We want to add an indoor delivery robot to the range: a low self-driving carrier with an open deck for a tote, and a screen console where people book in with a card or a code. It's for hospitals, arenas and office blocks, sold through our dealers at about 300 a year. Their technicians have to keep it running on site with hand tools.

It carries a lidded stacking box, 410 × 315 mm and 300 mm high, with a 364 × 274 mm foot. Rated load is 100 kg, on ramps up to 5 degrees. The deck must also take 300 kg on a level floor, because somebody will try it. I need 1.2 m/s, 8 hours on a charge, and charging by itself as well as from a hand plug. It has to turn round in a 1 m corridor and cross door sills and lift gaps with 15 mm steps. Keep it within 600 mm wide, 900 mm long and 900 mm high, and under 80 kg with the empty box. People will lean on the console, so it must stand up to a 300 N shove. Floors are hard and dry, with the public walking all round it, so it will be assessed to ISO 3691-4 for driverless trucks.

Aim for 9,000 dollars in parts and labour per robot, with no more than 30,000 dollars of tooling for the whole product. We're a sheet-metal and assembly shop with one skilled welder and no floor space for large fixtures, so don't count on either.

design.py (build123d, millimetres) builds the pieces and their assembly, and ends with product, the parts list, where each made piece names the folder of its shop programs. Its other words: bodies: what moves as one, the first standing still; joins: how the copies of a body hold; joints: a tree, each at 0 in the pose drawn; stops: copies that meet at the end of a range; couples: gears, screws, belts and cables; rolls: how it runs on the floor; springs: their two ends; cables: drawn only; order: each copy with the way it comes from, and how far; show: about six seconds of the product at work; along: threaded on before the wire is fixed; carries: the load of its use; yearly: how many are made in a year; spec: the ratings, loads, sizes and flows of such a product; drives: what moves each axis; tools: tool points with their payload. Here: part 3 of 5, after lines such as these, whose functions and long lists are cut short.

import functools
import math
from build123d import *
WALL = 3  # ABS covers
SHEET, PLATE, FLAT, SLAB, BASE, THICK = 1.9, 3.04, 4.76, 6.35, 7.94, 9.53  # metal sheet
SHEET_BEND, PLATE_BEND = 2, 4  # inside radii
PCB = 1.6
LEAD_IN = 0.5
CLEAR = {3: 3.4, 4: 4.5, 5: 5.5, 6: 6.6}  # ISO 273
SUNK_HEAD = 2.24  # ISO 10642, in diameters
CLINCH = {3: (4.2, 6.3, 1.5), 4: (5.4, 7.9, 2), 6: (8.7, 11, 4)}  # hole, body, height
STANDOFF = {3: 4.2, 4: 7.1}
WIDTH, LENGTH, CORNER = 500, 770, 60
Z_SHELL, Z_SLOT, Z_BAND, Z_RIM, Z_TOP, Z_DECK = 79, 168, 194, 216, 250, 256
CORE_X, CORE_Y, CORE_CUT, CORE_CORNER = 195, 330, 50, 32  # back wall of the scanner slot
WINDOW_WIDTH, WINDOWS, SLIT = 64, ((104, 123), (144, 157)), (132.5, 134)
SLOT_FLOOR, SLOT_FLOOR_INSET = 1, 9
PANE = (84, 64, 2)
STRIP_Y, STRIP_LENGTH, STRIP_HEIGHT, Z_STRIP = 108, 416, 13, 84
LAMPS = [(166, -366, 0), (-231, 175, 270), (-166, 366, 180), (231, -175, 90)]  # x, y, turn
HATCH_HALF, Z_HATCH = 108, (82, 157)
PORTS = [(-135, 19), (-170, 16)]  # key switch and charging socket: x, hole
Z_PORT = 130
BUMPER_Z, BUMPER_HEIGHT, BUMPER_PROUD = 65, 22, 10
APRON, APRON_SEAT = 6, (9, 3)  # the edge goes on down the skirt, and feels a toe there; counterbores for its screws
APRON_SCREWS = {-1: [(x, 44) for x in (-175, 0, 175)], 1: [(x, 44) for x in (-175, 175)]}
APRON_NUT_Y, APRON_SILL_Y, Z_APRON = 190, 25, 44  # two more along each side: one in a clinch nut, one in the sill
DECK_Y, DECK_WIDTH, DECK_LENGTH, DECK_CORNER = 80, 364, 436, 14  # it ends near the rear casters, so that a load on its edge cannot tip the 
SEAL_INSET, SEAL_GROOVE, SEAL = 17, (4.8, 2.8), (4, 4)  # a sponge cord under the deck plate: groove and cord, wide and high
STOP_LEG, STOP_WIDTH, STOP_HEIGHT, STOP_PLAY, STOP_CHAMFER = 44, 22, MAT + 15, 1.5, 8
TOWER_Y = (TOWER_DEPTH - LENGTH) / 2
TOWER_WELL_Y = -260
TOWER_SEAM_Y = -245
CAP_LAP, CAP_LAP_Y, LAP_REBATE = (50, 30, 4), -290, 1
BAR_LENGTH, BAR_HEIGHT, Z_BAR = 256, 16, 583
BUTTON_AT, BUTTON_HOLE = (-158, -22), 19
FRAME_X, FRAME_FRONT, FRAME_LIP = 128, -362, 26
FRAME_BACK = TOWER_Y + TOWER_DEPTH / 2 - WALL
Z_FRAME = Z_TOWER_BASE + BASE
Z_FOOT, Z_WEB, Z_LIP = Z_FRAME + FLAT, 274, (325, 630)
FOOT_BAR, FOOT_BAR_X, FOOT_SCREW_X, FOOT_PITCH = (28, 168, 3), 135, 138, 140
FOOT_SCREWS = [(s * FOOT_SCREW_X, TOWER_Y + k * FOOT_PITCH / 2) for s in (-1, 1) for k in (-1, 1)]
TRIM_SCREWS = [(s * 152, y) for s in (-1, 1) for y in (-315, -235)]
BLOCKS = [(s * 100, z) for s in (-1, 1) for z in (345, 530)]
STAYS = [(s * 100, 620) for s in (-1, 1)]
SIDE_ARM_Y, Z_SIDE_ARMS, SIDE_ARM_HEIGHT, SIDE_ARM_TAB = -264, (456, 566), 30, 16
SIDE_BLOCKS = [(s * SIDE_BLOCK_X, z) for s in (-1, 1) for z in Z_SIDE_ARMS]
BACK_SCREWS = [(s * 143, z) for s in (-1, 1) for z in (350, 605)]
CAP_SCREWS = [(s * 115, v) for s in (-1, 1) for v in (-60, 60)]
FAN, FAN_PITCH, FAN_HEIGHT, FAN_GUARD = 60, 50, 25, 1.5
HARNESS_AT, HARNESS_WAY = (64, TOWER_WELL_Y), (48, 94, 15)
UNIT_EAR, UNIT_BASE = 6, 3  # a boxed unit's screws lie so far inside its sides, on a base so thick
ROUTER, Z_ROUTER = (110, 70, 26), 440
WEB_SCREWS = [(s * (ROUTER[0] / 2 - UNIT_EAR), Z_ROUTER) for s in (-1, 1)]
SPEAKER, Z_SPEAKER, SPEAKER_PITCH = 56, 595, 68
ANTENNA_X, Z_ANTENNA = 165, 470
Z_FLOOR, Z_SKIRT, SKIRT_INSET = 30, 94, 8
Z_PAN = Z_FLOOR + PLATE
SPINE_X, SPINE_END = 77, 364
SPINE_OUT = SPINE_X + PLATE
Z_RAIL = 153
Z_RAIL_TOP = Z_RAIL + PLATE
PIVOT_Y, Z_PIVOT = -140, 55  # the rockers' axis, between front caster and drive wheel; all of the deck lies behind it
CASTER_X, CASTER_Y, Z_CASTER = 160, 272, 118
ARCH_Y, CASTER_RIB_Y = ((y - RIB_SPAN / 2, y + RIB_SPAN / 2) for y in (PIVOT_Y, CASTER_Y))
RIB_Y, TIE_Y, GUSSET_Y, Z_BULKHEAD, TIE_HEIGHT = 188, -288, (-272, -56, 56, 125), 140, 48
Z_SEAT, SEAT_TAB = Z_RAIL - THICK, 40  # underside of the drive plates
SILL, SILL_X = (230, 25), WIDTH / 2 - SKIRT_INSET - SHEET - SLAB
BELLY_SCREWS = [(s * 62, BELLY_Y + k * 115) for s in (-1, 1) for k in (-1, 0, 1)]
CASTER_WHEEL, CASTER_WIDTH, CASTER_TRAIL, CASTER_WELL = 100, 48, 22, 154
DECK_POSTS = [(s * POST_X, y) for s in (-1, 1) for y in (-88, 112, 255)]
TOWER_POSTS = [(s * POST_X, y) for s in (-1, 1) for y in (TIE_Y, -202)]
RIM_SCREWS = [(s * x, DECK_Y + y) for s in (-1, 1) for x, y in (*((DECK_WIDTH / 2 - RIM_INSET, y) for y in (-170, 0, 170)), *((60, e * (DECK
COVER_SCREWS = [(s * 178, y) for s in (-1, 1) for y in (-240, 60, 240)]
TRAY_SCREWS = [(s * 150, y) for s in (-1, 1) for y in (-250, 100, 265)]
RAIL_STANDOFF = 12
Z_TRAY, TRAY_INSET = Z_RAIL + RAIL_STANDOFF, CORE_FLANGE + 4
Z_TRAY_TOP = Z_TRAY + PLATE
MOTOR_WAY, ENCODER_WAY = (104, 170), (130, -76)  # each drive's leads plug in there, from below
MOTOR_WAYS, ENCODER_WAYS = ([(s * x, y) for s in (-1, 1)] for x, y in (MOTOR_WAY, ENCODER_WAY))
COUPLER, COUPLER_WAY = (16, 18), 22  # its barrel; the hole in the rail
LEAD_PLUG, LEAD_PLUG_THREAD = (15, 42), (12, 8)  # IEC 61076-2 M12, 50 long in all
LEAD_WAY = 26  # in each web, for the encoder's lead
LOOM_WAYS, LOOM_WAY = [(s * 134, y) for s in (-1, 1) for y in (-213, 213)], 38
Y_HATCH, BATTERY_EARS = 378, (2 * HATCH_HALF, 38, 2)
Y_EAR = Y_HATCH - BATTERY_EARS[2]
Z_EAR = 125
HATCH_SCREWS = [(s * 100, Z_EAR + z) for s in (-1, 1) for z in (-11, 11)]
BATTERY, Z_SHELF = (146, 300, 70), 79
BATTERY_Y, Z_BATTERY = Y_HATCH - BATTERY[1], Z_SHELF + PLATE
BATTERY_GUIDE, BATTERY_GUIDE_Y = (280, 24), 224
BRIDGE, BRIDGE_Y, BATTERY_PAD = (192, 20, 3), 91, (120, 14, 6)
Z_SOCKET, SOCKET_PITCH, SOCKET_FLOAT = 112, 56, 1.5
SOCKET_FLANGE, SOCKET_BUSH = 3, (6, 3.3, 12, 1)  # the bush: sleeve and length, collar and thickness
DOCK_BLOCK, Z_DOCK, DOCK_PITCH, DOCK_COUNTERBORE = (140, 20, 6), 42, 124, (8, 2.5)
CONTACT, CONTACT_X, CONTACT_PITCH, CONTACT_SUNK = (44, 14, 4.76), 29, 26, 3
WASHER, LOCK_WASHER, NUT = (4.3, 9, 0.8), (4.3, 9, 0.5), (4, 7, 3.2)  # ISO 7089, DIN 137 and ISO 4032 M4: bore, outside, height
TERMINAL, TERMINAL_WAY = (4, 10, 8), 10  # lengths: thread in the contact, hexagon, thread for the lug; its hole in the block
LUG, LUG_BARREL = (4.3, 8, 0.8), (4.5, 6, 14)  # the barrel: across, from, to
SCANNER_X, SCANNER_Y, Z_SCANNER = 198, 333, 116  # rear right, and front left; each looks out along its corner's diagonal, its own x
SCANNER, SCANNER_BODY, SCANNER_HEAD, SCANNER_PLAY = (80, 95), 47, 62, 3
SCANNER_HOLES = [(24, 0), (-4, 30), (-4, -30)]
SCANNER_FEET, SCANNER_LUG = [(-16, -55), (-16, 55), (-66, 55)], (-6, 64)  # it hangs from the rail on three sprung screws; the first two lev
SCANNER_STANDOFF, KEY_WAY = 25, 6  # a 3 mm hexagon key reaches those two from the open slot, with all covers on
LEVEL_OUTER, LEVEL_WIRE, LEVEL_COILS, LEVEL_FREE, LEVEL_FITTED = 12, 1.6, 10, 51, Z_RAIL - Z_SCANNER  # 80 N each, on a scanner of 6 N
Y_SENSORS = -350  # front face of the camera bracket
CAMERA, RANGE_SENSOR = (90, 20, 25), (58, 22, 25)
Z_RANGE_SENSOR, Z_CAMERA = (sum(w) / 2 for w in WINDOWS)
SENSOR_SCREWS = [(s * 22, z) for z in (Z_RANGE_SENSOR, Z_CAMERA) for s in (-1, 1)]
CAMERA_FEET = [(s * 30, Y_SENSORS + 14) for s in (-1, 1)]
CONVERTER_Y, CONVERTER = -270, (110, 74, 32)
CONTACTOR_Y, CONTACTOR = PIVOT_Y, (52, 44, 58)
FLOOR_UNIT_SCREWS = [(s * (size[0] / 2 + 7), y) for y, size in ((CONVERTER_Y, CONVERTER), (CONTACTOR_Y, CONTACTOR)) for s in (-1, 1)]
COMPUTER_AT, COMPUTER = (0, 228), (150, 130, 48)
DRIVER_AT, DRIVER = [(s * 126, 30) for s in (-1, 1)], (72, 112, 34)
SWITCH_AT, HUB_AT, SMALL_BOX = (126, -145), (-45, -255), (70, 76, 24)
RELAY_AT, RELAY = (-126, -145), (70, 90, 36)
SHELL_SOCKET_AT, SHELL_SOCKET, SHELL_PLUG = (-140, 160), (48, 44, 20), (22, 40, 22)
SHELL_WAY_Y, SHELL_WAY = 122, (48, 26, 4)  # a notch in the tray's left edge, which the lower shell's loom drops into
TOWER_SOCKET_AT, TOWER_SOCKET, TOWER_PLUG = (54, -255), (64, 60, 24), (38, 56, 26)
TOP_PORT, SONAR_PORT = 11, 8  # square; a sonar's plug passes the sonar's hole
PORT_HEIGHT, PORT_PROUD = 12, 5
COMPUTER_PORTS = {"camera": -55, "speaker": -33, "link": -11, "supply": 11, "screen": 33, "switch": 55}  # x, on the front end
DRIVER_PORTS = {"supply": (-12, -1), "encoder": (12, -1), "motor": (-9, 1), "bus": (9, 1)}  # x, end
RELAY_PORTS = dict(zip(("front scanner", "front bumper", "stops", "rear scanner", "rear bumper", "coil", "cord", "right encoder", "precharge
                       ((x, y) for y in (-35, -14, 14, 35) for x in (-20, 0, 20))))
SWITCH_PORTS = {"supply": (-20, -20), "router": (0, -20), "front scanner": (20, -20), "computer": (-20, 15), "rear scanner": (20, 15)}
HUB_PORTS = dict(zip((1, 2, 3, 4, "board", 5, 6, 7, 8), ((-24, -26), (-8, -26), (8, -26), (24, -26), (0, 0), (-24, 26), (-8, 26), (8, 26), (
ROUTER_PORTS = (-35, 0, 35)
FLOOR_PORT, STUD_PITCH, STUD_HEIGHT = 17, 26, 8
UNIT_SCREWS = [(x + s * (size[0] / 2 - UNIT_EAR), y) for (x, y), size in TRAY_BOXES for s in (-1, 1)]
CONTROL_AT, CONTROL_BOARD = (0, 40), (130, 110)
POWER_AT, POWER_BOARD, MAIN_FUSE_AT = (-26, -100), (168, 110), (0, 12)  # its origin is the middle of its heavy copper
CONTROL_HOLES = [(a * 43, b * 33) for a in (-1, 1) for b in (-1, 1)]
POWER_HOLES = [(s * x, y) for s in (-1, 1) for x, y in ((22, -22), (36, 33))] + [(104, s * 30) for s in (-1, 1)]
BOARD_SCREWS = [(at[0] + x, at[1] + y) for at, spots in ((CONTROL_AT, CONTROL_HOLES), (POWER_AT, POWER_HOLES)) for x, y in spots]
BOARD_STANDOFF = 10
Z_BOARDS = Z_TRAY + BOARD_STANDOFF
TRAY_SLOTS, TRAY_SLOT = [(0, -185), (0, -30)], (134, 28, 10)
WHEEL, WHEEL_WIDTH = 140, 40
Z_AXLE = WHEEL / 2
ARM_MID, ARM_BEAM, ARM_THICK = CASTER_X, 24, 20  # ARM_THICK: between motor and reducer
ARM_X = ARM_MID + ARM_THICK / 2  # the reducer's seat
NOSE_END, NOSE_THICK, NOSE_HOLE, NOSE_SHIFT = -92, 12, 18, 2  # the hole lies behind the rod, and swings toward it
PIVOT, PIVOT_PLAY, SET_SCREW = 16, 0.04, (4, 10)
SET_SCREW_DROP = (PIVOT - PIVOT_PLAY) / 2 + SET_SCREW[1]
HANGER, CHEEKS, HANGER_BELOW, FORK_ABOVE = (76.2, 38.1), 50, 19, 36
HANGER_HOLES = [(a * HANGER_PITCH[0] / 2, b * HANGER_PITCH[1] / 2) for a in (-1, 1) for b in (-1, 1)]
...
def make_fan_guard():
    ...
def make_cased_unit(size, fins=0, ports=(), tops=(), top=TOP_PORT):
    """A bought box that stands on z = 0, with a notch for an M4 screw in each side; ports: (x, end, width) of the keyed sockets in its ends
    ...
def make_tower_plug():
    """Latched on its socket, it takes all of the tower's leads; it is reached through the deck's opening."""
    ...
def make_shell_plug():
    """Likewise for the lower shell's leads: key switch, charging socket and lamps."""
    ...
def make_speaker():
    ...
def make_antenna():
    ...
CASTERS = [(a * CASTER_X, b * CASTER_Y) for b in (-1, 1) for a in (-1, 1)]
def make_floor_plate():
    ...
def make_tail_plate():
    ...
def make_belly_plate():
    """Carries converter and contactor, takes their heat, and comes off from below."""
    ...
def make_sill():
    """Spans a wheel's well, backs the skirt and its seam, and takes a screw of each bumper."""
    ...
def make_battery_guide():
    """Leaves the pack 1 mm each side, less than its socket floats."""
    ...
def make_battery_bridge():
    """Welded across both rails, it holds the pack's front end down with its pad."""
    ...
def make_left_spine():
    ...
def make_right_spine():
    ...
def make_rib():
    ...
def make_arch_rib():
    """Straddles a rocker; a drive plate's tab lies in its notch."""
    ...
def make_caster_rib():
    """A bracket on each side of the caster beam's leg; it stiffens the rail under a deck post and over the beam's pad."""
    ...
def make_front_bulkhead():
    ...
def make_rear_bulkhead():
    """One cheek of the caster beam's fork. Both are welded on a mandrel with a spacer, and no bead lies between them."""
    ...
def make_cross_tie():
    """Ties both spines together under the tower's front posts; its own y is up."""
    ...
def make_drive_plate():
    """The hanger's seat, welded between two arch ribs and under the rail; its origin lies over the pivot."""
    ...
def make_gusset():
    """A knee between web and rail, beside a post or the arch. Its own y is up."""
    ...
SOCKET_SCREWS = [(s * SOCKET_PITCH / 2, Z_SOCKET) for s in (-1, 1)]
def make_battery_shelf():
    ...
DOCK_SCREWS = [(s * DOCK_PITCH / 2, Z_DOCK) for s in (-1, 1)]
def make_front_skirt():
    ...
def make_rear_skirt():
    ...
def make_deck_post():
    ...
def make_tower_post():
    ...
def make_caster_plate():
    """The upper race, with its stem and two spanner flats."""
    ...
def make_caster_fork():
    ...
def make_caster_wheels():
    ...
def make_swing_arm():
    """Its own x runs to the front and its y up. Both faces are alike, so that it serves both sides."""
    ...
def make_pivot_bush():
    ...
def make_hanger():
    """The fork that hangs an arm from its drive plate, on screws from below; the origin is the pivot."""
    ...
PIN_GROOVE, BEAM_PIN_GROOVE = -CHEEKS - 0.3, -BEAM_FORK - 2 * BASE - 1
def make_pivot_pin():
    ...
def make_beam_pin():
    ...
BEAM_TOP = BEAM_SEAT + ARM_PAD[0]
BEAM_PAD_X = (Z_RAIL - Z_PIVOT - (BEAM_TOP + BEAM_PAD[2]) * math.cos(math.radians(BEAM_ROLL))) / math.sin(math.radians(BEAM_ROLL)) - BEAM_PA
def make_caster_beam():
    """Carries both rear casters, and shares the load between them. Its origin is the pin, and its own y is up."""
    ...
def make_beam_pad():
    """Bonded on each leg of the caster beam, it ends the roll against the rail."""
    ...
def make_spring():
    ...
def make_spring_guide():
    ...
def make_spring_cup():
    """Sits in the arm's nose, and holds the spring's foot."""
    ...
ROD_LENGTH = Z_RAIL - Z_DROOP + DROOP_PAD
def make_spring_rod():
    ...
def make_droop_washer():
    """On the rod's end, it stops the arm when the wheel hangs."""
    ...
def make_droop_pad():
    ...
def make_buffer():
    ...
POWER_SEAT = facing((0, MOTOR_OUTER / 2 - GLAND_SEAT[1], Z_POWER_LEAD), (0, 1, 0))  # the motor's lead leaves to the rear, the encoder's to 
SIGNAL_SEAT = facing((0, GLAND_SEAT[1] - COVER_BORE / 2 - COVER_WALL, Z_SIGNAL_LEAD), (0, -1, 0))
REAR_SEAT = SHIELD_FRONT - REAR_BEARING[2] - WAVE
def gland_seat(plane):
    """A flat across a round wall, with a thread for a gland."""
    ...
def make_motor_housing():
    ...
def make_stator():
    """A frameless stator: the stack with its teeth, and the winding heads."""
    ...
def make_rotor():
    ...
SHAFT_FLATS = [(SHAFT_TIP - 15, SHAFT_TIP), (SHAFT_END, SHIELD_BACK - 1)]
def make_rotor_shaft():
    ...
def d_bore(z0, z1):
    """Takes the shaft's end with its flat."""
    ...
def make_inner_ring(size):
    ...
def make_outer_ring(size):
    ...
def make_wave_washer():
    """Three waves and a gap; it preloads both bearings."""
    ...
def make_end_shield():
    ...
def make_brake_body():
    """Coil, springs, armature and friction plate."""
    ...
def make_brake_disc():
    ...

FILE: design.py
def make_encoder_board():
    with BuildPart() as board:
        Cylinder(ENCODER / 2, PCB, align=ABOVE)
        bores(level(PCB), ENCODER_SCREWS, 3.2, PCB)
    return board.part


def make_encoder_spacer():
    with BuildPart() as spacer:
        sleeve(3.2, 6, 0, ENCODER_SPACER)
    return spacer.part


def make_motor_cover():
    bore, outer = COVER_BORE / 2, COVER_BORE / 2 + COVER_WALL
    with BuildPart() as cover:
        turned([(bore, SHIELD_FLANGE, LEAD_IN), (MOTOR_OUTER / 2, SHIELD_FLANGE), (MOTOR_OUTER / 2, SHIELD_FLANGE - COVER_FLANGE, LEAD_IN), (outer, SHIELD_FLANGE - COVER_FLANGE),
                (outer, COVER_END, 1), (0, COVER_END), (0, COVER_END + 3), (bore, COVER_END + 3)])
        bores(level(SHIELD_FLANGE), SHIELD_SCREWS, CLEAR[3], COVER_FLANGE)
        gland_seat(SIGNAL_SEAT)
    return cover.part


def make_cable_gland():
    """Clamps a lead to the rocker; the lead goes through before its inner end is made off."""
    (flats, height), (thread, length) = GLAND, GLAND_THREAD
    with BuildPart() as gland:
        turned([(0, -length), (thread / 2, -length, LEAD_IN), (thread / 2, 6), (flats / 2 - 0.5, 6), (flats / 2 - 0.5, height, 2), (0, height)])
        for z, thick in ((0, 3), (6, 8)):
            with BuildSketch(level(z)):
                RegularPolygon(flats / 2, 6, major_radius=False)
            extrude(amount=thick)
        bores(level(height), [(0, 0)], LEAD, height + length)
    return gland.part


def make_lead_plug():
    """Moulded on a lead; its thread stands on z = 0."""
    (ring, length), (thread, depth) = LEAD_PLUG, LEAD_PLUG_THREAD
    with BuildPart() as plug:
        turned([(0, -length), (LEAD / 2 + 1.5, -length), (ring / 2 - 1, 10 - length), (ring / 2 - 1, -10), (ring / 2, -10, LEAD_IN), (ring / 2, 0, LEAD_IN), (thread / 2, 0), (thread / 2, depth, LEAD_IN), (0, depth)])
    return plug.part


def make_coupler():
    """A panel socket for a lead's plug; its own lead is moulded into its top."""
    with BuildPart() as socket:
        add(make_panel_part(*COUPLER, 10))
        bores(facing((0, 0, -COUPLER[1]), (0, 0, -1)), [(0, 0)], LEAD_PLUG_THREAD[0], LEAD_PLUG_THREAD[1] + 1)
    return socket.part


def make_reducer_case():
    """Ring gear, planets and the wheel's bearings lie inside."""
    pilot, room = (PILOT - PILOT_PLAY) / 2, SUN / 2 + SUN_ROOM
    with BuildPart() as case:
        turned([(room, -5), (pilot, -5, LEAD_IN), (pilot, 0), (REDUCER_FLANGE / 2, 0), (REDUCER_FLANGE / 2, REDUCER_FLANGE_THICK, LEAD_IN), (REDUCER_BODY / 2, REDUCER_FLANGE_THICK),
                (REDUCER_BODY / 2, 30, 1), (20.05, 30), (20.05, 22), (25.1, 22), (25.1, 14.8), (room, 14.8)])
        bores(level(REDUCER_FLANGE_THICK), REDUCER_SCREWS, CLEAR[6], REDUCER_FLANGE_THICK)
    return case.part


def make_reducer_sun():
    """A pinion that is bonded on the shaft's flat and runs in the motor's two bearings alone; the planets' backlash takes up the offset of the pilots."""
    with BuildPart() as sun:
        sleeve(0, SUN, SHAFT_FLATS[0][0] + 2, 14.7)
        d_bore(SHAFT_FLATS[0][0], SHAFT_TIP + 1)
    return sun.part


def make_reducer_output():
    pilot = (REDUCER_PILOT - PILOT_PLAY) / 2
    with BuildPart() as output:
        turned([(0, 14.9), (25, 14.9), (25, 21.9), (20, 21.9), (20, 30.3), (31, 30.3), (31, REDUCER_FACE, LEAD_IN), (pilot, REDUCER_FACE), (pilot, REDUCER_FACE + 4, LEAD_IN), (0, REDUCER_FACE + 4)])
        bores(level(REDUCER_FACE), WHEEL_SCREWS, 6, 9.5)
    return output.part

def make_wheel_rim():
    with BuildPart() as rim:
        turned([(REDUCER_PILOT / 2, REDUCER_FACE, LEAD_IN), (RIM_BORE / 2, REDUCER_FACE), (RIM_BORE / 2, RIM_BACK, LEAD_IN), (RIM_OUTER / 2, RIM_BACK), (RIM_OUTER / 2, RIM_FRONT), (REDUCER_PILOT / 2, RIM_FRONT)])
        bores(level(RIM_FRONT), WHEEL_SCREWS, CLEAR[6], RIM_WEB)
        bores(level(RIM_FRONT), RIM_WINDOWS, RIM_WINDOW, RIM_WEB)
    return rim.part


def make_tread():
    """Polyurethane, moulded on the rim and crowned."""
    with BuildPart() as tread:
        with BuildSketch(Plane.XZ) as section:
            with BuildLine():
                Polyline((WHEEL / 2 - 1, RIM_BACK), (RIM_OUTER / 2, RIM_BACK), (RIM_OUTER / 2, RIM_FRONT), (WHEEL / 2 - 1, RIM_FRONT))
                ThreePointArc((WHEEL / 2 - 1, RIM_FRONT), (WHEEL / 2, (RIM_BACK + RIM_FRONT) / 2), (WHEEL / 2 - 1, RIM_BACK))
            make_face()
            fillet(section.vertices().group_by(Axis.X)[-1], 3)
        revolve(axis=Axis.Z)
    return tread.part


# ======== Supply, sensors and boards


def make_battery():
    """Its front face is y = 0. Its rear face has a folding pull, and two ears that the hatch's screws clamp to the spines."""
    width, length, height = BATTERY
    with BuildPart() as pack:
        Box(width, length, height, align=(Align.CENTER, Align.MIN, Align.MIN))
        fillet([e for e in pack.edges() if e.center().Y < length - 1], 5)
        pad(across(length), Pos(0, Z_EAR - Z_BATTERY) * rounded(*BATTERY_EARS[:2], 3), BATTERY_EARS[2])
        bores(across(length - BATTERY_EARS[2]), [(x, z - Z_BATTERY) for x, z in HATCH_SCREWS], CLEAR[5], BATTERY_EARS[2])
        slots(across(0), [(0, Z_SOCKET - Z_BATTERY)], 30.4, 12.4, 3, 12)
        bores(across(0), [(x, z - Z_BATTERY) for x, z in SOCKET_SCREWS], 12, 6)
        slots(across(length - 8), [(0, 50)], 90, 24, 8, 8)
        with Locations((0, length - 4, 50)):
            Cylinder(2.5, 90, rotation=(0, 90, 0))
    return pack.part


def make_battery_socket():
    """Blind-mate; its flange lies on z = 0 and floats on two bushes, and its nose points to -z."""
    with BuildPart() as socket:
        pad(Plane.XY, rounded(SOCKET_PITCH + 16, 22, 4), SOCKET_FLANGE)
        pad(Plane.XY, rounded(36, 18, 3), 16)
        pad(Plane.XY, rounded(30, 12, 3), -14)
        chamfer(socket.edges().group_by(Axis.Z)[0], 2)
        bores(level(SOCKET_FLANGE), [(x, 0) for x, z in SOCKET_SCREWS], SOCKET_BUSH[0] + 2 * SOCKET_FLOAT, SOCKET_FLANGE)
    return socket.part


def make_socket_bush():
    outer, length, collar, thick = SOCKET_BUSH
    with BuildPart() as bush:
        sleeve(WASHER[0], outer, 0, length)
        sleeve(WASHER[0], collar, length, length + thick)
    return bush.part


def make_hatch():
    """Its own y is up, and z = 0 is its outer face."""
    with BuildPart() as hatch:
        pad(Plane.XY, Pos(0, sum(Z_HATCH) / 2) * rounded(2 * HATCH_HALF, Z_HATCH[1] - Z_HATCH[0], 3), PLATE)
        bores(level(PLATE), HATCH_SCREWS, CLEAR[4], PLATE)
    return hatch.part


def make_battery_pad():
    """Under the bridge; the pack squeezes it by a third."""
    with BuildPart() as cushion:
        pad(Plane.XY, rounded(BATTERY_PAD[0], BATTERY_PAD[1], 4), -BATTERY_PAD[2])
    return cushion.part


CONTACT_HOLES = [(s * CONTACT_PITCH / 2, 0) for s in (-1, 1)]
CONTACTS = [(s * CONTACT_X, 0) for s in (-1, 1)]
CONTACT_SCREWS = [(middle + x, 0) for middle, _ in CONTACTS for x, y in CONTACT_HOLES]  # they only fix the contacts, and carry no current


def make_dock_block():
    width, height, depth = DOCK_BLOCK
    with BuildPart() as block:
        pad(Plane.XY, rounded(width, height, 4), depth)
        slots(level(depth), CONTACTS, CONTACT[0] + 0.4, CONTACT[1] + 0.4, 4.2, CONTACT_SUNK)
        bores(level(depth), CONTACT_SCREWS, CLEAR[4], depth)
        bores(level(depth), CONTACTS, TERMINAL_WAY, depth)
        with Locations(*((x, 0, depth) for x, z in DOCK_SCREWS)):
            CounterBoreHole(CLEAR[4] / 2, DOCK_COUNTERBORE[0] / 2, DOCK_COUNTERBORE[1], depth)
    return block.part


def make_dock_contact():
    with BuildPart() as contact:
        pad(Plane.XY, rounded(CONTACT[0], CONTACT[1], 4), CONTACT[2])
        bores(level(CONTACT[2]), CONTACT_HOLES + [(0, 0)], 4, CONTACT[2])
    return contact.part


def make_terminal_stud():
    """Its hexagon is drawn tight on the contact's back, clear of the block, and the lug is nutted onto it: metal on metal throughout."""
    inner, body, outer = TERMINAL
    with BuildPart() as stud:
        turned([(0, -inner), (NUT[0] / 2, -inner, 0.4), (NUT[0] / 2, body + outer, 0.4), (0, body + outer)])
        with BuildSketch():
            RegularPolygon(NUT[1] / 2, 6, major_radius=False)
        extrude(amount=body)
    return stud.part


def make_ring_lug():
    (bore, ring, thick), (barrel, start, end) = LUG, LUG_BARREL
    with BuildPart() as lug:
        with BuildSketch():
            Circle(ring / 2)
            Rectangle(start + 1, barrel - 1, align=(Align.MIN, Align.CENTER))
            Circle(bore / 2, mode=CUT)
        extrude(amount=thick)
        with BuildSketch(Plane.YZ.offset(start)), Locations((0, barrel / 2 + 0.2)):
            Circle(barrel / 2)
        extrude(amount=end - start)
    return lug.part


def make_scanner_plate():
    """Its origin is the scanner's axis; its back is cut away for the caster."""
    tip, wide = SCANNER_LUG
    with BuildPart() as plate:
        pad(Plane.XY, figure([(32, -25), (32, 25), (tip, wide), (-75, wide), (-75, 46), (-38, 30), (-38, -40), (-26, -wide), (tip, -wide)], 6), -PLATE)
        bores(Plane.XY, SCANNER_FEET, STANDOFF[4], PLATE)
        bores(Plane.XY, SCANNER_HOLES, CLEAR[4], PLATE)
    return plate.part


def make_scanner():
    """A body with a round front, and a head whose window stands in the slot."""
    (width, height), head = SCANNER, SCANNER_HEAD / 2
    sill, brow = Z_SLOT + SLOT_FLOOR - Z_SCANNER, Z_BAND - Z_SCANNER
    with BuildPart() as scanner:
        with BuildSketch() as outline:
            Circle(width / 2)
            Rectangle(width / 2, width, align=(Align.MAX, Align.CENTER))
            fillet(outline.vertices().group_by(Axis.X)[0], 4)
        extrude(amount=SCANNER_BODY - 2)
        turned([(0, SCANNER_BODY - 2), (head + 2, SCANNER_BODY - 2), (head, SCANNER_BODY), (head, sill, 1), (head - 6, sill), (head - 2, brow), (head, brow), (head, height, 3), (0, height)])
        bores(level(7), SCANNER_HOLES, 4, 7)
    return scanner.part


def make_levelling_spring():
    """Round a standoff, it holds the plate against its screw's head, and keeps that screw from turning."""
    with BuildPart() as spring:
        sleeve(LEVEL_OUTER - 2 * LEVEL_WIRE, LEVEL_OUTER, 0, LEVEL_FITTED)
    return spring.part


def make_camera_bracket():
    y, z = Y_SENSORS + SHEET / 2, Z_PAN + SHEET / 2
    with BuildPart() as bracket:
        pad(Plane.YZ.offset(-45), bent([(y, Z_CAMERA + 10), (y, z), (Y_SENSORS + 32, z)], SHEET, SHEET_BEND), 90)
        bores(across(Y_SENSORS), SENSOR_SCREWS, CLEAR[3], SHEET)
        bores(across(Y_SENSORS), [(0, Z_RANGE_SENSOR), (0, Z_CAMERA - 2)], 14, SHEET)
        bores(level(Z_PAN + SHEET), CAMERA_FEET, CLEAR[4], SHEET)
    return bracket.part


def make_front_sensor(size, eyes):
    """Its back lies on z = 0, and it looks along z."""
    with BuildPart() as sensor:
        pad(Plane.XY, rounded(size[0], size[1], 6), size[2])
        bores(level(size[2]), [(x, 0) for x in eyes], 9, 1.5)
        bores(level(6), [(x, 0) for x, z in SENSOR_SCREWS[:2]], 3, 6)
    return sensor.part


def make_floor_unit(size, fins, end):
    """A bought box with two ears, and terminals at its front (-1) or rear (1) end; one without fins has two studs on top."""
    with BuildPart() as unit:
        pad(Plane.XY, rounded(size[0], size[1], 5), size[2])
        pad(Plane.XY, rounded(size[0] + 26, 20, 5), 3)
        bores(level(3), [(s * (size[0] / 2 + 7), 0) for s in (-1, 1)], CLEAR[4], 3)
        with Locations((0, end * size[1] / 2, FLOOR_PORT)):
            Box(size[0] - 12, 2 * PORT_PROUD, 12)
        if fins:
            with Locations((0, 0, size[2])), GridLocations((size[0] - 12) / fins, 0, fins, 1):
                Box(5, size[1], 8, align=BELOW, mode=CUT)
        else:
            with Locations((0, 0, size[2])), GridLocations(STUD_PITCH, 0, 2, 1):
                Cylinder(5, STUD_HEIGHT, align=ABOVE)
    return unit.part


def make_tray():
    top = level(Z_TRAY_TOP)
    with BuildPart() as tray:
        pad(level(Z_TRAY), core_plan(TRAY_INSET), PLATE)
        bores(top, DECK_POSTS + TOWER_POSTS, 22, PLATE)
        bores(top, TRAY_SCREWS, CLEAR[4], PLATE)
        bores(top, UNIT_SCREWS, CLINCH[4][0], PLATE)
        bores(top, BOARD_SCREWS, STANDOFF[3], PLATE)
        bores(top, MOTOR_WAYS + ENCODER_WAYS, COUPLER[0] + 0.3, PLATE)
        bores(top, LOOM_WAYS, LOOM_WAY, PLATE)
        slots(top, TRAY_SLOTS, *TRAY_SLOT, PLATE)
        slots(top, [(TRAY_INSET - CORE_X, SHELL_WAY_Y)], *SHELL_WAY, PLATE)
    return tray.part


def make_cable_bush(hole, length):
    """A rubber sleeve that is pushed into a cable's way, down to its flange."""
    with BuildPart() as bush:
        turned([(hole / 2 - 2, -length), (hole / 2 + 0.2, -length, 1), (hole / 2 + 0.2, 0), (hole / 2 + 2, 0), (hole / 2 + 2, 2, LEAD_IN), (hole / 2 - 2, 2, LEAD_IN)])
    return bush.part


def make_edge_grommet(slot, thickness):
    """Lines a slot that cables pass, in a plate so thick."""
    with BuildPart() as grommet:
        pad(Plane.XY, rounded(*slot, -0.2), -thickness - 1)
        pad(Plane.XY, rounded(*slot, -2), 2)
        slots(level(2), [(0, 0)], slot[0] - 4, slot[1] - 4, slot[2] - 2, thickness + 3)
    return grommet.part


def circuit_board(size, screws, pegs=(), middle=0):
    with BuildPart() as board:
        pad(level(0, middle), rounded(*size, 3), PCB)
        bores(level(PCB), screws, 3.2, PCB)
        for at in pegs:
            bores(level(PCB), [at], 2.4, PCB)
    return board.part


def make_control_board():
    return circuit_board(CONTROL_BOARD, CONTROL_HOLES)


def make_power_board():
    return circuit_board(POWER_BOARD, POWER_HOLES, pegs=[MAIN_FUSE_AT], middle=-POWER_AT[0])


# ======== Standard parts


def hex_socket(plane, flats, depth):
    with BuildSketch(plane) as socket:
        RegularPolygon(flats / 2, 6, major_radius=False)
    extrude(socket.sketch, amount=-depth, mode=CUT)


@functools.cache
def make_cap_screw(d, length):
    """ISO 4762"""
    head, key = {3: (5.5, 2.5), 4: (7, 3), 5: (8.5, 4), 6: (10, 5)}[d]
    with BuildPart() as screw:
        turned([(0, -length), (d / 2, -length, 0.1 * d), (d / 2, 0), (head / 2, 0), (head / 2, d, 0.08 * d), (0, d)])
        hex_socket(level(d), key, 0.55 * d)
    return screw.part


@functools.cache
def make_button_screw(d, length):
    """ISO 7380"""
    head, key, height = {3: 5.7, 4: 7.6, 5: 9.5, 6: 10.5}[d], {3: 2, 4: 2.5, 5: 3, 6: 4}[d], 0.55 * d
    with BuildPart() as screw:
        with BuildSketch(Plane.XZ):
            with BuildLine():
                Polyline((0.65 * key, height), (0, height), (0, -length), (0.4 * d, -length), (d / 2, 0.1 * d - length), (d / 2, 0), (head / 2, 0), (head / 2, 0.08 * d))
                RadiusArc((head / 2, 0.08 * d), (0.65 * key, height), -0.7 * head)
            make_face()
        revolve(axis=Axis.Z)
        hex_socket(level(height), key, 0.33 * d)
    return screw.part


@functools.cache
def make_sunk_screw(d, length):
    """ISO 10642"""
    head = SUNK_HEAD * d / 2
    with BuildPart() as screw:
        turned([(0, -length), (d / 2, -length, 0.1 * d), (d / 2, d / 2 - head), (head, 0), (0, 0)])
        hex_socket(Plane.XY, {3: 2, 4: 2.5, 6: 4}[d], 0.4 * d)
    return screw.part


def make_set_screw(d, length):
    """ISO 4026"""
    with BuildPart() as screw:
        turned([(0, -length), (d / 2, -length, 0.12 * d), (d / 2, 0), (0, 0)])
        hex_socket(Plane.XY, d / 2, 0.6 * d)
    return screw.part


def make_dowel():
    """ISO 2338"""
    with BuildPart() as dowel:
        turned([(0, 0), (DOWEL[0] / 2, 0, LEAD_IN), (DOWEL[0] / 2, DOWEL[1], LEAD_IN), (0, DOWEL[1])])
    return dowel.part


def make_clinch_nut(d):
    shank, body, height = CLINCH[d]
    with BuildPart() as nut:
        turned([(d / 2, -0.9), (shank / 2, -0.9), (shank / 2, 0), (body / 2, 0), (body / 2, height), (d / 2, height)])
    return nut.part


def make_standoff(d, length):
    with BuildPart() as standoff:
        sleeve(d, STANDOFF[d], 0, length)
    return standoff.part


def make_insert():
    with BuildPart() as insert:
        sleeve(4, 5, -8, 0)
    return insert.part


def make_e_clip():
    with BuildPart() as clip:
        sleeve(CLIP_GROOVE, CLIP[0], 0, CLIP[1])
        pad(Plane.XY, figure([(3, -5.2), (12, -7), (12, 7), (3, 5.2)]), CLIP[1], CUT)
    return clip.part


def make_nut():
    thread, flats, height = NUT
    with BuildPart() as nut:
        with BuildSketch():
            RegularPolygon(flats / 2, 6, major_radius=False)
        extrude(amount=height)
        with BuildSketch(Plane.XZ):
            Polygon((thread / 2, 0), (flats / 2, 0), (flats / 2 + 1, 0.8), (flats / 2 + 1, height - 0.8), (flats / 2, height), (thread / 2, height), align=None)
        revolve(axis=Axis.Z, mode=Mode.INTERSECT)
    return nut.part


def make_washer(size=WASHER):
    with BuildPart() as washer:
        sleeve(size[0], size[1], 0, size[2])
    return washer.part


def make_magnet():
    with BuildPart() as magnet:
        Cylinder(MAGNET[0] / 2, MAGNET[1], align=ABOVE)
    return magnet.part


# ======== Places

SIDES = (-1, 1)  # left and right, as seen from the front
DRIVES = [Location((s * ARM_X, 0, Z_AXLE), (0, 90 * s, 0)) for s in SIDES]
ARMS = [Plane((s * ARM_MID, 0, Z_AXLE), (0, -1, 0), (-1, 0, 0)).location for s in SIDES]
HANGERS = [Location((s * ARM_MID, PIVOT_Y, Z_PIVOT), (0, 0, 90 - 90 * s)) for s in SIDES]
PIVOTS = [Location((s * ARM_MID, PIVOT_Y, Z_PIVOT), (0, 90 * s, 0)) for s in SIDES]
PINS = [p * Pos(0, 0, CHEEKS / 2) for p in PIVOTS]
BEAM_PLACE = across(CASTER_Y).location * Pos(0, Z_PIVOT)
BEAM_PIN = BEAM_PLACE * Pos(0, 0, BEAM_FORK / 2 + BASE)
HANGER_SCREWS, HANGER_DOWELS = ([(s * (ARM_MID + x), PIVOT_Y + y) for s in SIDES for x, y in spots] for spots in (HANGER_HOLES, DOWELS))
STRIP_PLANES = [facing((s * (WIDTH / 2 - SKIRT_INSET), STRIP_Y, Z_STRIP), (s, 0, 0)) for s in SIDES]
DOCK = facing((0, LENGTH / 2 - SKIRT_INSET, Z_DOCK), (0, 1, 0))
PANE_PLANE = shell_wall(-1, 0, (WINDOWS[0][0] + WINDOWS[1][1]) / 2 - 1.5).offset(-WALL - PANE[2])
SOCKET_SEAT = across(BATTERY_Y - PLATE)
ENCODER_BACK = BRAKE_BACK - ENCODER_SPACER - PCB
FLIP = Rot(180, 0, 0)


def on(plane, spots, flip=False):
    """Places on a plane, with z along its normal, or against it."""
    return [plane.location * Pos(*spot) * (FLIP if flip else Location()) for spot in spots]


def both(*places):
    """The same places in the left and the right drive."""
    return [drive * place for drive in DRIVES for place in places]


BLOCK_PLACES = on(across(FRAME_FRONT), BLOCKS, flip=True) + on(across(SIDE_ARM_Y), SIDE_BLOCKS, flip=True) + on(level(Z_DECK - WALL), RIM_SCREWS) + on(FRAME_TOP, CAP_SCREWS, flip=True)
APRON_PLACES = [p for end in SIDES for p in on(across(end * (LENGTH / 2 - SKIRT_INSET - SHEET)), APRON_SCREWS[end], flip=end < 0)]  # inside the skirts
APRON_SIDES, APRON_SILLS = ([facing((s * (WIDTH / 2 - SKIRT_INSET - SHEET), end * y, Z_APRON), (-s, 0, 0)).location for end in SIDES for s in SIDES] for y in (APRON_NUT_Y, APRON_SILL_Y))  # likewise
STAY_PLACES = on(across(FRAME_FRONT), STAYS, flip=True)
LAP_PLACES = [Plane((s * (WIDTH / 2 - WALL), CAP_LAP_Y, shoulder(CAP_LAP_Y)), (0, s, s * RISE), (s, 0, 0)).location for s in SIDES]
CONTACT_BACK = DOCK.offset(DOCK_BLOCK[2] - CONTACT_SUNK)
TERMINALS = [place * Rot(0, 0, 90 + 90 * s) for s, place in zip(SIDES, on(CONTACT_BACK, CONTACTS, flip=True))]  # their lugs point to the middle

if __name__ == "__main__":
    arch_rib, rear_bulkhead, rib, gusset, deck_post, tower_post = make_arch_rib(), make_rear_bulkhead(), make_rib(), make_gusset(), make_deck_post(), make_tower_post()
    drive_plate, sill, battery_guide, foot_bar, dowel, cup = make_drive_plate(), make_sill(), make_battery_guide(), make_foot_bar(), make_dowel(), make_spring_cup()
    caster_rib, beam_pad, front_bulkhead, side_arm, cap_lap = make_caster_rib(), make_beam_pad(), make_front_bulkhead(), make_side_arm(), make_cap_lap()
    caster_plate, caster_fork, caster_wheels = make_caster_plate(), make_caster_fork(), make_caster_wheels()
    nut_m4, nut_m6 = make_clinch_nut(4), make_clinch_nut(6)
    rail_standoff, scanner_standoff, board_standoff = make_standoff(4, RAIL_STANDOFF), make_standoff(4, SCANNER_STANDOFF), make_standoff(3, BOARD_STANDOFF)
    arm, bush, hanger, pin, clip, set_screw = make_swing_arm(), make_pivot_bush(), make_hanger(), make_pivot_pin(), make_e_clip(), make_set_screw(*SET_SCREW)
    spring, guide, rod, droop_pad, droop_washer, buffer = make_spring(), make_spring_guide(), make_spring_rod(), make_droop_pad(), make_droop_washer(), make_buffer()
    housing, stator, rotor, shaft, shield, cover = make_motor_housing(), make_stator(), make_rotor(), make_rotor_shaft(), make_end_shield(), make_motor_cover()
    front_inner, front_outer, rear_inner, rear_outer = (make(size) for size in (FRONT_BEARING, REAR_BEARING) for make in (make_inner_ring, make_outer_ring))
    wave_washer, brake, disc, magnet, encoder, spacer = make_wave_washer(), make_brake_body(), make_brake_disc(), make_magnet(), make_encoder_board(), make_encoder_spacer()
    gland, lead_plug, lead_bush, tray_grommet = make_cable_gland(), make_lead_plug(), make_cable_bush(LEAD_WAY, 6), make_edge_grommet(TRAY_SLOT, PLATE)
    case, sun, output, rim, tread = make_reducer_case(), make_reducer_sun(), make_reducer_output(), make_wheel_rim(), make_tread()
    scanner, scanner_plate, level_spring, lamp, sonar = make_scanner(), make_scanner_plate(), make_levelling_spring(), make_slot_lamp(), make_sonar()
    contact, stud, lug, lock_washer, nut = make_dock_contact(), make_terminal_stud(), make_ring_lug(), make_washer(LOCK_WASHER), make_nut()
    side_leds, diffuser, tote_stop = make_led_strip(SIDE_LED), make_side_diffuser(), make_tote_stop()
    driver = make_cased_unit(DRIVER, fins=6, ports=[(x, end, 16) for x, end in DRIVER_PORTS.values()])
    block, insert, seam_strip, antenna, stop_body, stop_head = make_shell_block(), make_insert(), make_seam_strip(), make_antenna(), make_stop_body(), make_stop_head()
    loom_bush, coupler, coupler_nut = make_cable_bush(LOOM_WAY, 18), make_coupler(), make_panel_nut(COUPLER[0])
    corner_sonar, stay, socket_bush, washer = make_corner_sonar(), make_cap_stay(), make_socket_bush(), make_washer()
    stop_nut, guarded_button, button_nut, web_back = make_panel_nut(22), make_guarded_button(), make_panel_nut(BUTTON_HOLE), across(FRAME_FRONT + SHEET)

    assembly = Compound(children=[
        Location() * make_floor_plate(),  # Floor plate-1
        Location() * make_tail_plate(),  # Tail plate-1
        Location() * make_left_spine(),  # Left spine-1
        Location() * make_right_spine(),  # Right spine-1
        *[Location((0, RIB_Y + s * PLATE / 2, 0), (90, 90 - 90 * s, 0)) * rib for s in SIDES],  # Rib
        *[Location((0, y + s * PLATE / 2, 0), (90, 90 - 90 * s, 0)) * arch_rib for s in SIDES for y in ARCH_Y],  # Arch rib
        *[Location((0, y + s * PLATE / 2, 0), (90, 90 - 90 * s, 0)) * caster_rib for s in SIDES for y in CASTER_RIB_Y],  # Caster rib
        *[Location((0, y + s * PLATE / 2, 0), (90, 90 - 90 * s, 0)) * gusset for s in SIDES for y in GUSSET_Y],  # Gusset
        *[Pos(s * ARM_MID, PIVOT_Y, Z_SEAT) * drive_plate for s in SIDES],  # Drive plate
        *[Pos(s * (SILL_X + SLAB / 2), 0, Z_PAN) * Plane.YZ.location * sill for s in SIDES],  # Sill
        *[Pos(s * (SPINE_X - PLATE / 2), BATTERY_GUIDE_Y, Z_BATTERY) * Plane.YZ.location * battery_guide for s in SIDES],  # Battery guide
        Pos(0, BRIDGE_Y, Z_RAIL_TOP) * make_battery_bridge(),  # Battery bridge-1
        across(TIE_Y + PLATE / 2).location * make_cross_tie(),  # Cross tie-1
        *[across(y + PLATE / 2).location * front_bulkhead for y in ARCH_Y],  # Front bulkhead
        *[across(y + BASE / 2).location * rear_bulkhead for y in BULKHEAD_Y],  # Rear bulkhead
        Location() * make_battery_shelf(),  # Battery shelf-1
        Location() * make_front_skirt(),  # Front skirt-1
        Location() * make_rear_skirt(),  # Rear skirt-1
        *[p * nut_m6 for p in on(level(Z_RAIL), sorted(DECK_POSTS + TOWER_POSTS), flip=True)],  # Post nut
        *[Pos(s * ARM_MID, 0, Z_RAIL_TOP) * nut_m6 for s in SIDES],  # Buffer nut
        *[p * nut_m4 for p in on(across(Y_EAR - PLATE), HATCH_SCREWS)],  # Hatch nut
        *[p * nut_m4 for p in on(across(BATTERY_Y), SOCKET_SCREWS, flip=True)],  # Socket nut
        *[p * nut_m4 for p in on(across(LENGTH / 2 - SKIRT_INSET - SHEET), DOCK_SCREWS)],  # Dock nut
        *[p * nut_m4 for p in APRON_PLACES],  # Bumper nut
        *[p * nut_m4 for p in APRON_SIDES],  # Bumper side nut
        *[p * nut_m4 for p in on(level(Z_PAN), BELLY_SCREWS)],  # Belly nut
        *[p * nut_m4 for p in on(level(Z_FLOOR), CAMERA_FEET, flip=True)],  # Camera bracket nut
        *[p * rail_standoff for p in on(level(Z_RAIL), sorted(COVER_SCREWS + TRAY_SCREWS))],  # Rail standoff
        *[p * caster_plate for p in on(Plane.XY, CASTERS)],  # Caster plate
        *[p * caster_fork for p in on(Plane.XY, CASTERS)],  # Caster fork
        *[Location((x, y + CASTER_TRAIL, CASTER_WHEEL / 2), (0, 90, 0)) * caster_wheels for x, y in CASTERS],  # Caster wheels
        *[p * housing for p in DRIVES],  # Motor housing
        *[p * stator for p in DRIVES],  # Stator
        *[p * shaft for p in DRIVES],  # Rotor shaft
        *[p * rotor for p in DRIVES],  # Rotor
        *[p * front_inner for p in both(Pos(0, 0, MOTOR_WALL))],  # Front bearing inner ring
        *[p * front_outer for p in both(Pos(0, 0, MOTOR_WALL))],  # Front bearing outer ring
        *[p * rear_inner for p in both(Pos(0, 0, REAR_SEAT + WAVE))],  # Rear bearing inner ring
        *[p * rear_outer for p in both(Pos(0, 0, REAR_SEAT + WAVE))],  # Rear bearing outer ring
        *[p * wave_washer for p in both(Pos(0, 0, REAR_SEAT))],  # Wave washer
        *[p * magnet for p in both(Pos(0, 0, SHAFT_END))],  # Encoder magnet
        *[p * shield for p in DRIVES],  # End shield
        *[p * brake for p in DRIVES],  # Brake body
        *[p * disc for p in DRIVES],  # Brake disc
        *[p * make_cap_screw(3, 30) for p in both(*on(level(BRAKE_BACK), BRAKE_SCREWS, flip=True))],  # Brake screw
        *[p * spacer for p in both(*on(level(BRAKE_BACK), ENCODER_SCREWS, flip=True))],  # Encoder spacer
        *[p * encoder for p in both(Pos(0, 0, ENCODER_BACK))],  # Encoder board
        *[p * make_button_screw(3, 12) for p in both(*on(level(ENCODER_BACK), ENCODER_SCREWS, flip=True))],  # Encoder screw
        *[p * cover for p in DRIVES],  # Motor cover

        *[p * make_cap_screw(3, 20) for p in both(*on(level(SHIELD_FLANGE - COVER_FLANGE), SHIELD_SCREWS, flip=True))],  # Motor cover screw
        *[p * gland for p in both(POWER_SEAT.location, SIGNAL_SEAT.location)],  # Cable gland
        *[facing((s * SPINE_OUT, ENCODER_WAY[1], Z_AXLE), (s, 0, 0)).location * lead_bush for s in SIDES],  # Lead bush
        *[p * arm for p in ARMS],  # Swing arm
        *[p * turn * Pos(0, 0, ARM_BEAM / 2) * bush for p in PIVOTS for turn in (Location(), FLIP)],  # Pivot bush
        *[p * make_cap_screw(5, 25) for p in both(*on(level(-MOTOR_COUNTERBORE[1]), MOTOR_SCREWS))],  # Motor screw
        *[p * case for p in DRIVES],  # Reducer case
        *[p * sun for p in DRIVES],  # Reducer sun
        *[p * output for p in DRIVES],  # Reducer output
        *[p * make_cap_screw(6, 20) for p in both(*on(level(REDUCER_FLANGE_THICK), REDUCER_SCREWS))],  # Reducer screw
        *[p * rim for p in DRIVES],  # Wheel rim
        *[p * tread for p in DRIVES],  # Tread
        *[p * make_button_screw(6, 16) for p in both(*on(level(RIM_FRONT), WHEEL_SCREWS))],  # Wheel screw
        *[p * hanger for p in HANGERS],  # Hanger
        *[p * pin for p in PINS],  # Pivot pin
        *[p * Location((0, 0, PIN_GROOVE - CLIP[1]), (0, 0, 90)) * clip for p in PINS],  # Pivot clip
        *[p * Pos(CHEEK_MID, 0, -SET_SCREW_DROP) * FLIP * set_screw for p in HANGERS],  # Pivot set screw
        *[p * dowel for p in on(level(Z_SEAT - DOWEL_SUNK), HANGER_DOWELS)],  # Hanger dowel
        *[p * make_cap_screw(6, 60) for p in on(level(Z_PIVOT + FORK_ABOVE), HANGER_SCREWS, flip=True)],  # Hanger screw
        *[Pos(s * ARM_MID, SPRING_Y + NOSE_SHIFT, Z_NOSE) * cup for s in SIDES],  # Spring cup
        *[Pos(s * ARM_MID, SPRING_Y, Z_SPRING) * spring for s in SIDES],  # Spring
        *[Pos(s * ARM_MID, SPRING_Y, Z_RAIL) * guide for s in SIDES],  # Spring guide
        *[Pos(s * ARM_MID, SPRING_Y, Z_RAIL) * rod for s in SIDES],  # Spring rod
        *[Pos(s * ARM_MID, SPRING_Y, Z_DROOP - DROOP_PAD) * droop_pad for s in SIDES],  # Droop pad
        *[Pos(s * ARM_MID, SPRING_Y, Z_RAIL - ROD_LENGTH) * droop_washer for s in SIDES],  # Droop washer
        *[Pos(s * ARM_MID, SPRING_Y, Z_RAIL - ROD_LENGTH - PLATE) * FLIP * make_button_screw(5, 12) for s in SIDES],  # Droop screw
        *[Pos(s * ARM_MID, SPRING_Y, Z_RAIL_TOP) * make_button_screw(5, 12) for s in SIDES],  # Rod screw
        *[Pos(s * ARM_MID, 0, Z_RAIL) * buffer for s in SIDES],  # Buffer
        BEAM_PLACE * make_caster_beam(),  # Caster beam-1
        *[BEAM_PLACE * turn * Pos(0, 0, BEAM_WIDTH / 2) * bush for turn in (Location(), FLIP)],  # Pivot bush
        *[Pos(s * BEAM_PAD_X, CASTER_Y, Z_PIVOT + BEAM_TOP) * beam_pad for s in SIDES],  # Beam pad
        BEAM_PIN * make_beam_pin(),  # Beam pin-1
        BEAM_PIN * Location((0, 0, BEAM_PIN_GROOVE - CLIP[1]), (0, 0, 90)) * clip,  # Pivot clip-3
        *[Pos(0, y, Z_PIVOT - SET_SCREW_DROP) * FLIP * set_screw for y in BULKHEAD_Y],  # Pivot set screw
        Location() * make_belly_plate(),  # Belly plate-1
        *[p * nut_m4 for p in on(level(Z_FLOOR - PLATE), FLOOR_UNIT_SCREWS, flip=True)],  # Floor unit nut
        *[p * make_button_screw(4, 8) for p in on(level(Z_FLOOR - PLATE), BELLY_SCREWS, flip=True)],  # Belly screw
        Pos(0, CONVERTER_Y, Z_FLOOR) * make_floor_unit(CONVERTER, 9, 1),  # Converter-1
        Pos(0, CONTACTOR_Y, Z_FLOOR) * make_floor_unit(CONTACTOR, 0, -1),  # Contactor-1
        *[p * make_button_screw(4, 8) for p in on(level(Z_FLOOR + UNIT_BASE), FLOOR_UNIT_SCREWS)],  # Floor unit screw
        Location() * make_camera_bracket(),  # Camera bracket-1
        *[p * make_button_screw(4, 8) for p in on(level(Z_PAN + SHEET), CAMERA_FEET)],  # Camera bracket screw
        on(across(Y_SENSORS), [(0, Z_CAMERA)])[0] * make_front_sensor(CAMERA, (-22, 0, 22)),  # Depth camera-1
        on(across(Y_SENSORS), [(0, Z_RANGE_SENSOR)])[0] * make_front_sensor(RANGE_SENSOR, (-12, 12)),  # Range sensor-1
        *[p * make_button_screw(3, 6) for p in on(across(Y_SENSORS + SHEET), SENSOR_SCREWS, flip=True)],  # Sensor screw
        *[p * scanner_plate for p in SCANNER_PLACES],  # Scanner plate
        *[p * scanner for p in SCANNER_PLACES],  # Laser scanner
        *[place * p * make_button_screw(4, 8) for place in SCANNER_PLACES for p in on(level(-PLATE), SCANNER_HOLES, flip=True)],  # Scanner screw
        *[p * scanner_standoff for p in on(level(Z_SCANNER - PLATE), SCANNER_POSTS)],  # Scanner standoff
        *[p * level_spring for p in on(level(Z_SCANNER), SCANNER_POSTS)],  # Levelling spring
        *[p * make_cap_screw(4, 25) for p in on(level(Z_RAIL_TOP), SCANNER_POSTS)],  # Levelling screw
        on(SOCKET_SEAT, [(0, Z_SOCKET)])[0] * make_battery_socket(),  # Battery socket-1
        *[p * socket_bush for p in on(SOCKET_SEAT, SOCKET_SCREWS)],  # Socket bush
        *[p * make_button_screw(4, 10) for p in on(SOCKET_SEAT.offset(SOCKET_BUSH[1] + SOCKET_BUSH[3]), SOCKET_SCREWS)],  # Socket screw
        Pos(0, BATTERY_Y, Z_BATTERY) * make_battery(),  # Battery-1
        across(Y_HATCH + PLATE).location * make_hatch(),  # Hatch-1
        Pos(0, BRIDGE_Y, Z_RAIL_TOP) * make_battery_pad(),  # Battery pad-1
        *[p * make_button_screw(4, 12) for p in on(across(Y_HATCH + PLATE), HATCH_SCREWS, flip=True)],  # Hatch screw
        DOCK.location * make_dock_block(),  # Dock block-1
        *[p * contact for p in on(CONTACT_BACK, CONTACTS)],  # Dock contact
        *[p * stud for p in TERMINALS],  # Terminal stud
        *[p * Pos(0, 0, TERMINAL[1]) * lug for p in TERMINALS],  # Ring lug
        *[p * Pos(0, 0, TERMINAL[1] + LUG[2]) * washer for p in TERMINALS],  # Terminal washer
        *[p * Pos(0, 0, TERMINAL[1] + LUG[2] + WASHER[2]) * lock_washer for p in TERMINALS],  # Terminal lock washer
        *[p * Pos(0, 0, TERMINAL[1] + LUG[2] + WASHER[2] + LOCK_WASHER[2]) * nut for p in TERMINALS],  # Terminal nut
        *[p * washer for p in on(DOCK, CONTACT_SCREWS, flip=True)],  # Contact washer
        *[p * make_cap_screw(4, 8) for p in on(DOCK.offset(-WASHER[2]), CONTACT_SCREWS, flip=True)],  # Contact screw
        *[p * make_button_screw(4, 8) for p in on(DOCK.offset(DOCK_BLOCK[2] - DOCK_COUNTERBORE[1]), [(x, 0) for x, z in DOCK_SCREWS])],  # Dock block screw
        Pos(0, 0, BUMPER_Z) * make_bumper(),  # Bumper-1
        Location((0, 0, BUMPER_Z), (0, 0, 180)) * make_rear_bumper(),  # Rear bumper-1
        *[p * FLIP * Pos(0, 0, SHEET + APRON - APRON_SEAT[1]) * make_button_screw(4, 8) for p in APRON_PLACES],  # Bumper screw
        *[p * FLIP * Pos(0, 0, SHEET + APRON - APRON_SEAT[1]) * make_button_screw(4, 8) for p in APRON_SIDES + APRON_SILLS],  # Bumper side screw
        *[plane.location * side_leds for plane in STRIP_PLANES],  # Side LED strip
        *[plane.location * diffuser for plane in STRIP_PLANES],  # Side diffuser
        Location() * make_tray(),  # Tray-1
        *[p * board_standoff for p in on(level(Z_TRAY), BOARD_SCREWS)],  # Board standoff
        Pos(*CONTROL_AT, Z_BOARDS) * make_control_board(),  # Control board-1
        Pos(*POWER_AT, Z_BOARDS) * make_power_board(),  # Power board-1
        *[p * make_button_screw(3, 8) for p in on(level(Z_BOARDS + PCB), BOARD_SCREWS)],  # Board screw
        Pos(*COMPUTER_AT, Z_TRAY_TOP) * make_cased_unit(COMPUTER, fins=13, ports=[(x, -1, 16) for x in COMPUTER_PORTS.values()]),  # Computer-1
        *[p * driver for p in on(level(Z_TRAY_TOP), DRIVER_AT)],  # Servo driver
        Pos(*SWITCH_AT, Z_TRAY_TOP) * make_cased_unit(SMALL_BOX, tops=SWITCH_PORTS.values()),  # Network switch-1
        Pos(*RELAY_AT, Z_TRAY_TOP) * make_cased_unit(RELAY, tops=RELAY_PORTS.values()),  # Safety relay-1
        Pos(*HUB_AT, Z_TRAY_TOP) * make_cased_unit(SMALL_BOX, tops=HUB_PORTS.values(), top=SONAR_PORT),  # Sonar hub-1
        Pos(*TOWER_SOCKET_AT, Z_TRAY_TOP) * make_cased_unit(TOWER_SOCKET, ports=[(0, 1, 52)]),  # Tower socket-1
        Pos(*TOWER_SOCKET_AT, Z_TRAY_TOP + TOWER_SOCKET[2]) * make_tower_plug(),  # Tower plug-1
        Pos(*SHELL_SOCKET_AT, Z_TRAY_TOP) * make_cased_unit(SHELL_SOCKET, ports=[(0, 1, 40)]),  # Shell socket-1
        Pos(*SHELL_SOCKET_AT, Z_TRAY_TOP + SHELL_SOCKET[2]) * make_shell_plug(),  # Shell plug-1
        *[p * nut_m4 for p in on(level(Z_TRAY), UNIT_SCREWS, flip=True)],  # Unit nut
        *[p * make_button_screw(4, 8) for p in on(level(Z_TRAY_TOP + UNIT_BASE), UNIT_SCREWS)],  # Unit screw
        *[p * tray_grommet for p in on(level(Z_TRAY_TOP), TRAY_SLOTS)],  # Tray grommet
        *[p * make_button_screw(4, 10) for p in on(level(Z_TRAY_TOP), TRAY_SCREWS)],  # Tray screw
        *[p * loom_bush for p in on(level(Z_TRAY_TOP), LOOM_WAYS)],  # Loom bush
        *[p * coupler for p in on(level(Z_TRAY_TOP), MOTOR_WAYS)],  # Motor coupler
        *[p * coupler for p in on(level(Z_TRAY_TOP), ENCODER_WAYS)],  # Encoder coupler
        *[p * coupler_nut for p in on(level(Z_TRAY), MOTOR_WAYS + ENCODER_WAYS)],  # Coupler nut
        *[p * lead_plug for p in on(level(Z_TRAY_TOP - COUPLER[1]), MOTOR_WAYS)],  # Motor plug
        *[p * lead_plug for p in on(level(Z_TRAY_TOP - COUPLER[1]), ENCODER_WAYS)],  # Encoder plug
        *[p * deck_post for p in on(level(Z_RAIL_TOP), DECK_POSTS)],  # Deck post
        *[p * tower_post for p in on(level(Z_RAIL_TOP), TOWER_POSTS)],  # Tower post
        Location() * make_lower_shell(),  # Lower shell-1
        PANE_PLANE.location * make_window_pane(),  # Window pane-1
        *[lamp_place(*at) * lamp for at in LAMPS],  # Slot lamp
        *[p * make_button_screw(3, 8) for p in on(level(Z_SLOT - WALL), LAMP_SCREWS, flip=True)],  # Lamp screw
        shell_wall(1, PORTS[0][0], Z_PORT).location * make_panel_part(PORTS[0][1], 30, 1),  # Key switch-1
        shell_wall(1, PORTS[1][0], Z_PORT).location * make_panel_part(PORTS[1][1], 18, -8),  # Charging socket-1
        shell_wall(1, PORTS[0][0], Z_PORT).offset(-WALL).location * make_panel_nut(PORTS[0][1]),  # Key switch nut-1
        shell_wall(1, PORTS[1][0], Z_PORT).offset(-WALL).location * make_panel_nut(PORTS[1][1]),  # Charging socket nut-1
        Location() * make_slot_floor(),  # Slot floor-1
        Location() * make_slot_liner(),  # Slot liner-1
        *[plane.location * sonar for plane in END_SONARS],  # Sonar head
        *[plane.location * corner_sonar for plane in CORNER_SONARS],  # Corner sonar
        *[p * make_button_screw(4, 12) for p in on(level(Z_SLOT + WALL), COVER_SCREWS)],  # Cover screw
        Location() * make_deck_rim(),  # Deck rim-1
        Location() * make_deck_plate(),  # Deck plate-1
        Pos(0, DECK_Y, Z_DECK + SEAL_GROOVE[1]) * make_deck_seal(),  # Deck seal-1
        *[p * make_sunk_screw(4, 16) for p in on(level(Z_DECK + SLAB), RIM_SCREWS)],  # Rim screw
        *[p * make_button_screw(6, 16) for p in on(level(Z_DECK + SLAB), DECK_POSTS) + on(level(Z_FRAME), TOWER_POSTS)],  # Post screw
        Pos(0, 0, Z_DECK + SLAB) * make_deck_mat(),  # Deck mat-1
        *[p * tote_stop for p in STOP_PLACES],  # Tote stop
        *[p * make_sunk_screw(4, 25) for p in on(level(Z_DECK + SLAB + STOP_HEIGHT), STOP_SCREWS)],  # Tote stop screw
        Location() * make_foot_trim(),  # Foot trim-1
        Location() * make_tower_base(),  # Tower base-1
        Pos(*HARNESS_AT, Z_FRAME) * make_edge_grommet(HARNESS_WAY, BASE),  # Tower grommet-1
        *[p * make_button_screw(4, 12) for p in on(level(Z_TOP - WALL), TRIM_SCREWS, flip=True)],  # Trim screw
        Pos(0, TOWER_WELL_Y, Z_FRAME) * make_fan(),  # Fan-1
        Pos(0, TOWER_WELL_Y, Z_FRAME + FAN_HEIGHT) * make_fan_guard(),  # Fan guard-1
        *[p * make_cap_screw(4, 35) for p in on(level(Z_FRAME + FAN_HEIGHT + FAN_GUARD), FAN_SCREWS)],  # Fan screw
        Location() * make_tower_frame(),  # Tower frame-1
        FRAME_TOP.location * make_frame_top(),  # Frame top-1
        *[Location((s * FOOT_BAR_X, TOWER_Y, Z_FRAME), (0, 0, 90 - 90 * s)) * foot_bar for s in SIDES],  # Foot bar
        *[Location((0, SIDE_ARM_Y + (1 + s) * SHEET / 2, z), (90, 90 - 90 * s, 0)) * side_arm for s in SIDES for z in Z_SIDE_ARMS],  # Side arm
        *[p * make_cap_screw(6, 12) for p in on(level(Z_FOOT), FOOT_SCREWS)],  # Frame screw
        *[p * nut_m4 for p in on(across(FRAME_BACK - SHEET), BACK_SCREWS)],  # Lip nut
        *[p * nut_m4 for p in on(across(FRAME_FRONT), WEB_SCREWS)],  # Web nut
        on(web_back, [(0, Z_ROUTER)], flip=True)[0] * make_cased_unit(ROUTER, tops=[(x, 0) for x in ROUTER_PORTS]),  # Radio router-1
        *[p * make_button_screw(4, 8) for p in on(web_back.offset(-UNIT_BASE), WEB_SCREWS, flip=True)],  # Web screw
        on(across(FRAME_FRONT), [(0, Z_BAR)])[0] * make_led_strip(BAR_LED),  # Bar LED strip-1
        Location() * make_front_shell(),  # Front shell-1
        *[p * block for p in BLOCK_PLACES],  # Shell block
        *[p * insert for p in BLOCK_PLACES + STAY_PLACES],  # Shell insert
        *[p * make_button_screw(4, 8) for p in on(web_back, BLOCKS, flip=True) + on(across(SIDE_ARM_Y + SHEET), SIDE_BLOCKS, flip=True)],  # Front shell screw
        *[p * cap_lap for p in LAP_PLACES],  # Cap lap
        *[facing((s * (WIDTH / 2 - WALL), TOWER_SEAM_Y, 460), (-s, 0, 0)).location * seam_strip for s in SIDES],  # Seam strip
        *[p * antenna for p in on(across(WALL - LENGTH / 2), [(s * ANTENNA_X, Z_ANTENNA) for s in SIDES], flip=True)],  # Antenna
        Location() * make_rear_shell(),  # Rear shell-1
        on(across(FRAME_BACK), [(0, Z_SPEAKER)], flip=True)[0] * make_speaker(),  # Speaker-1
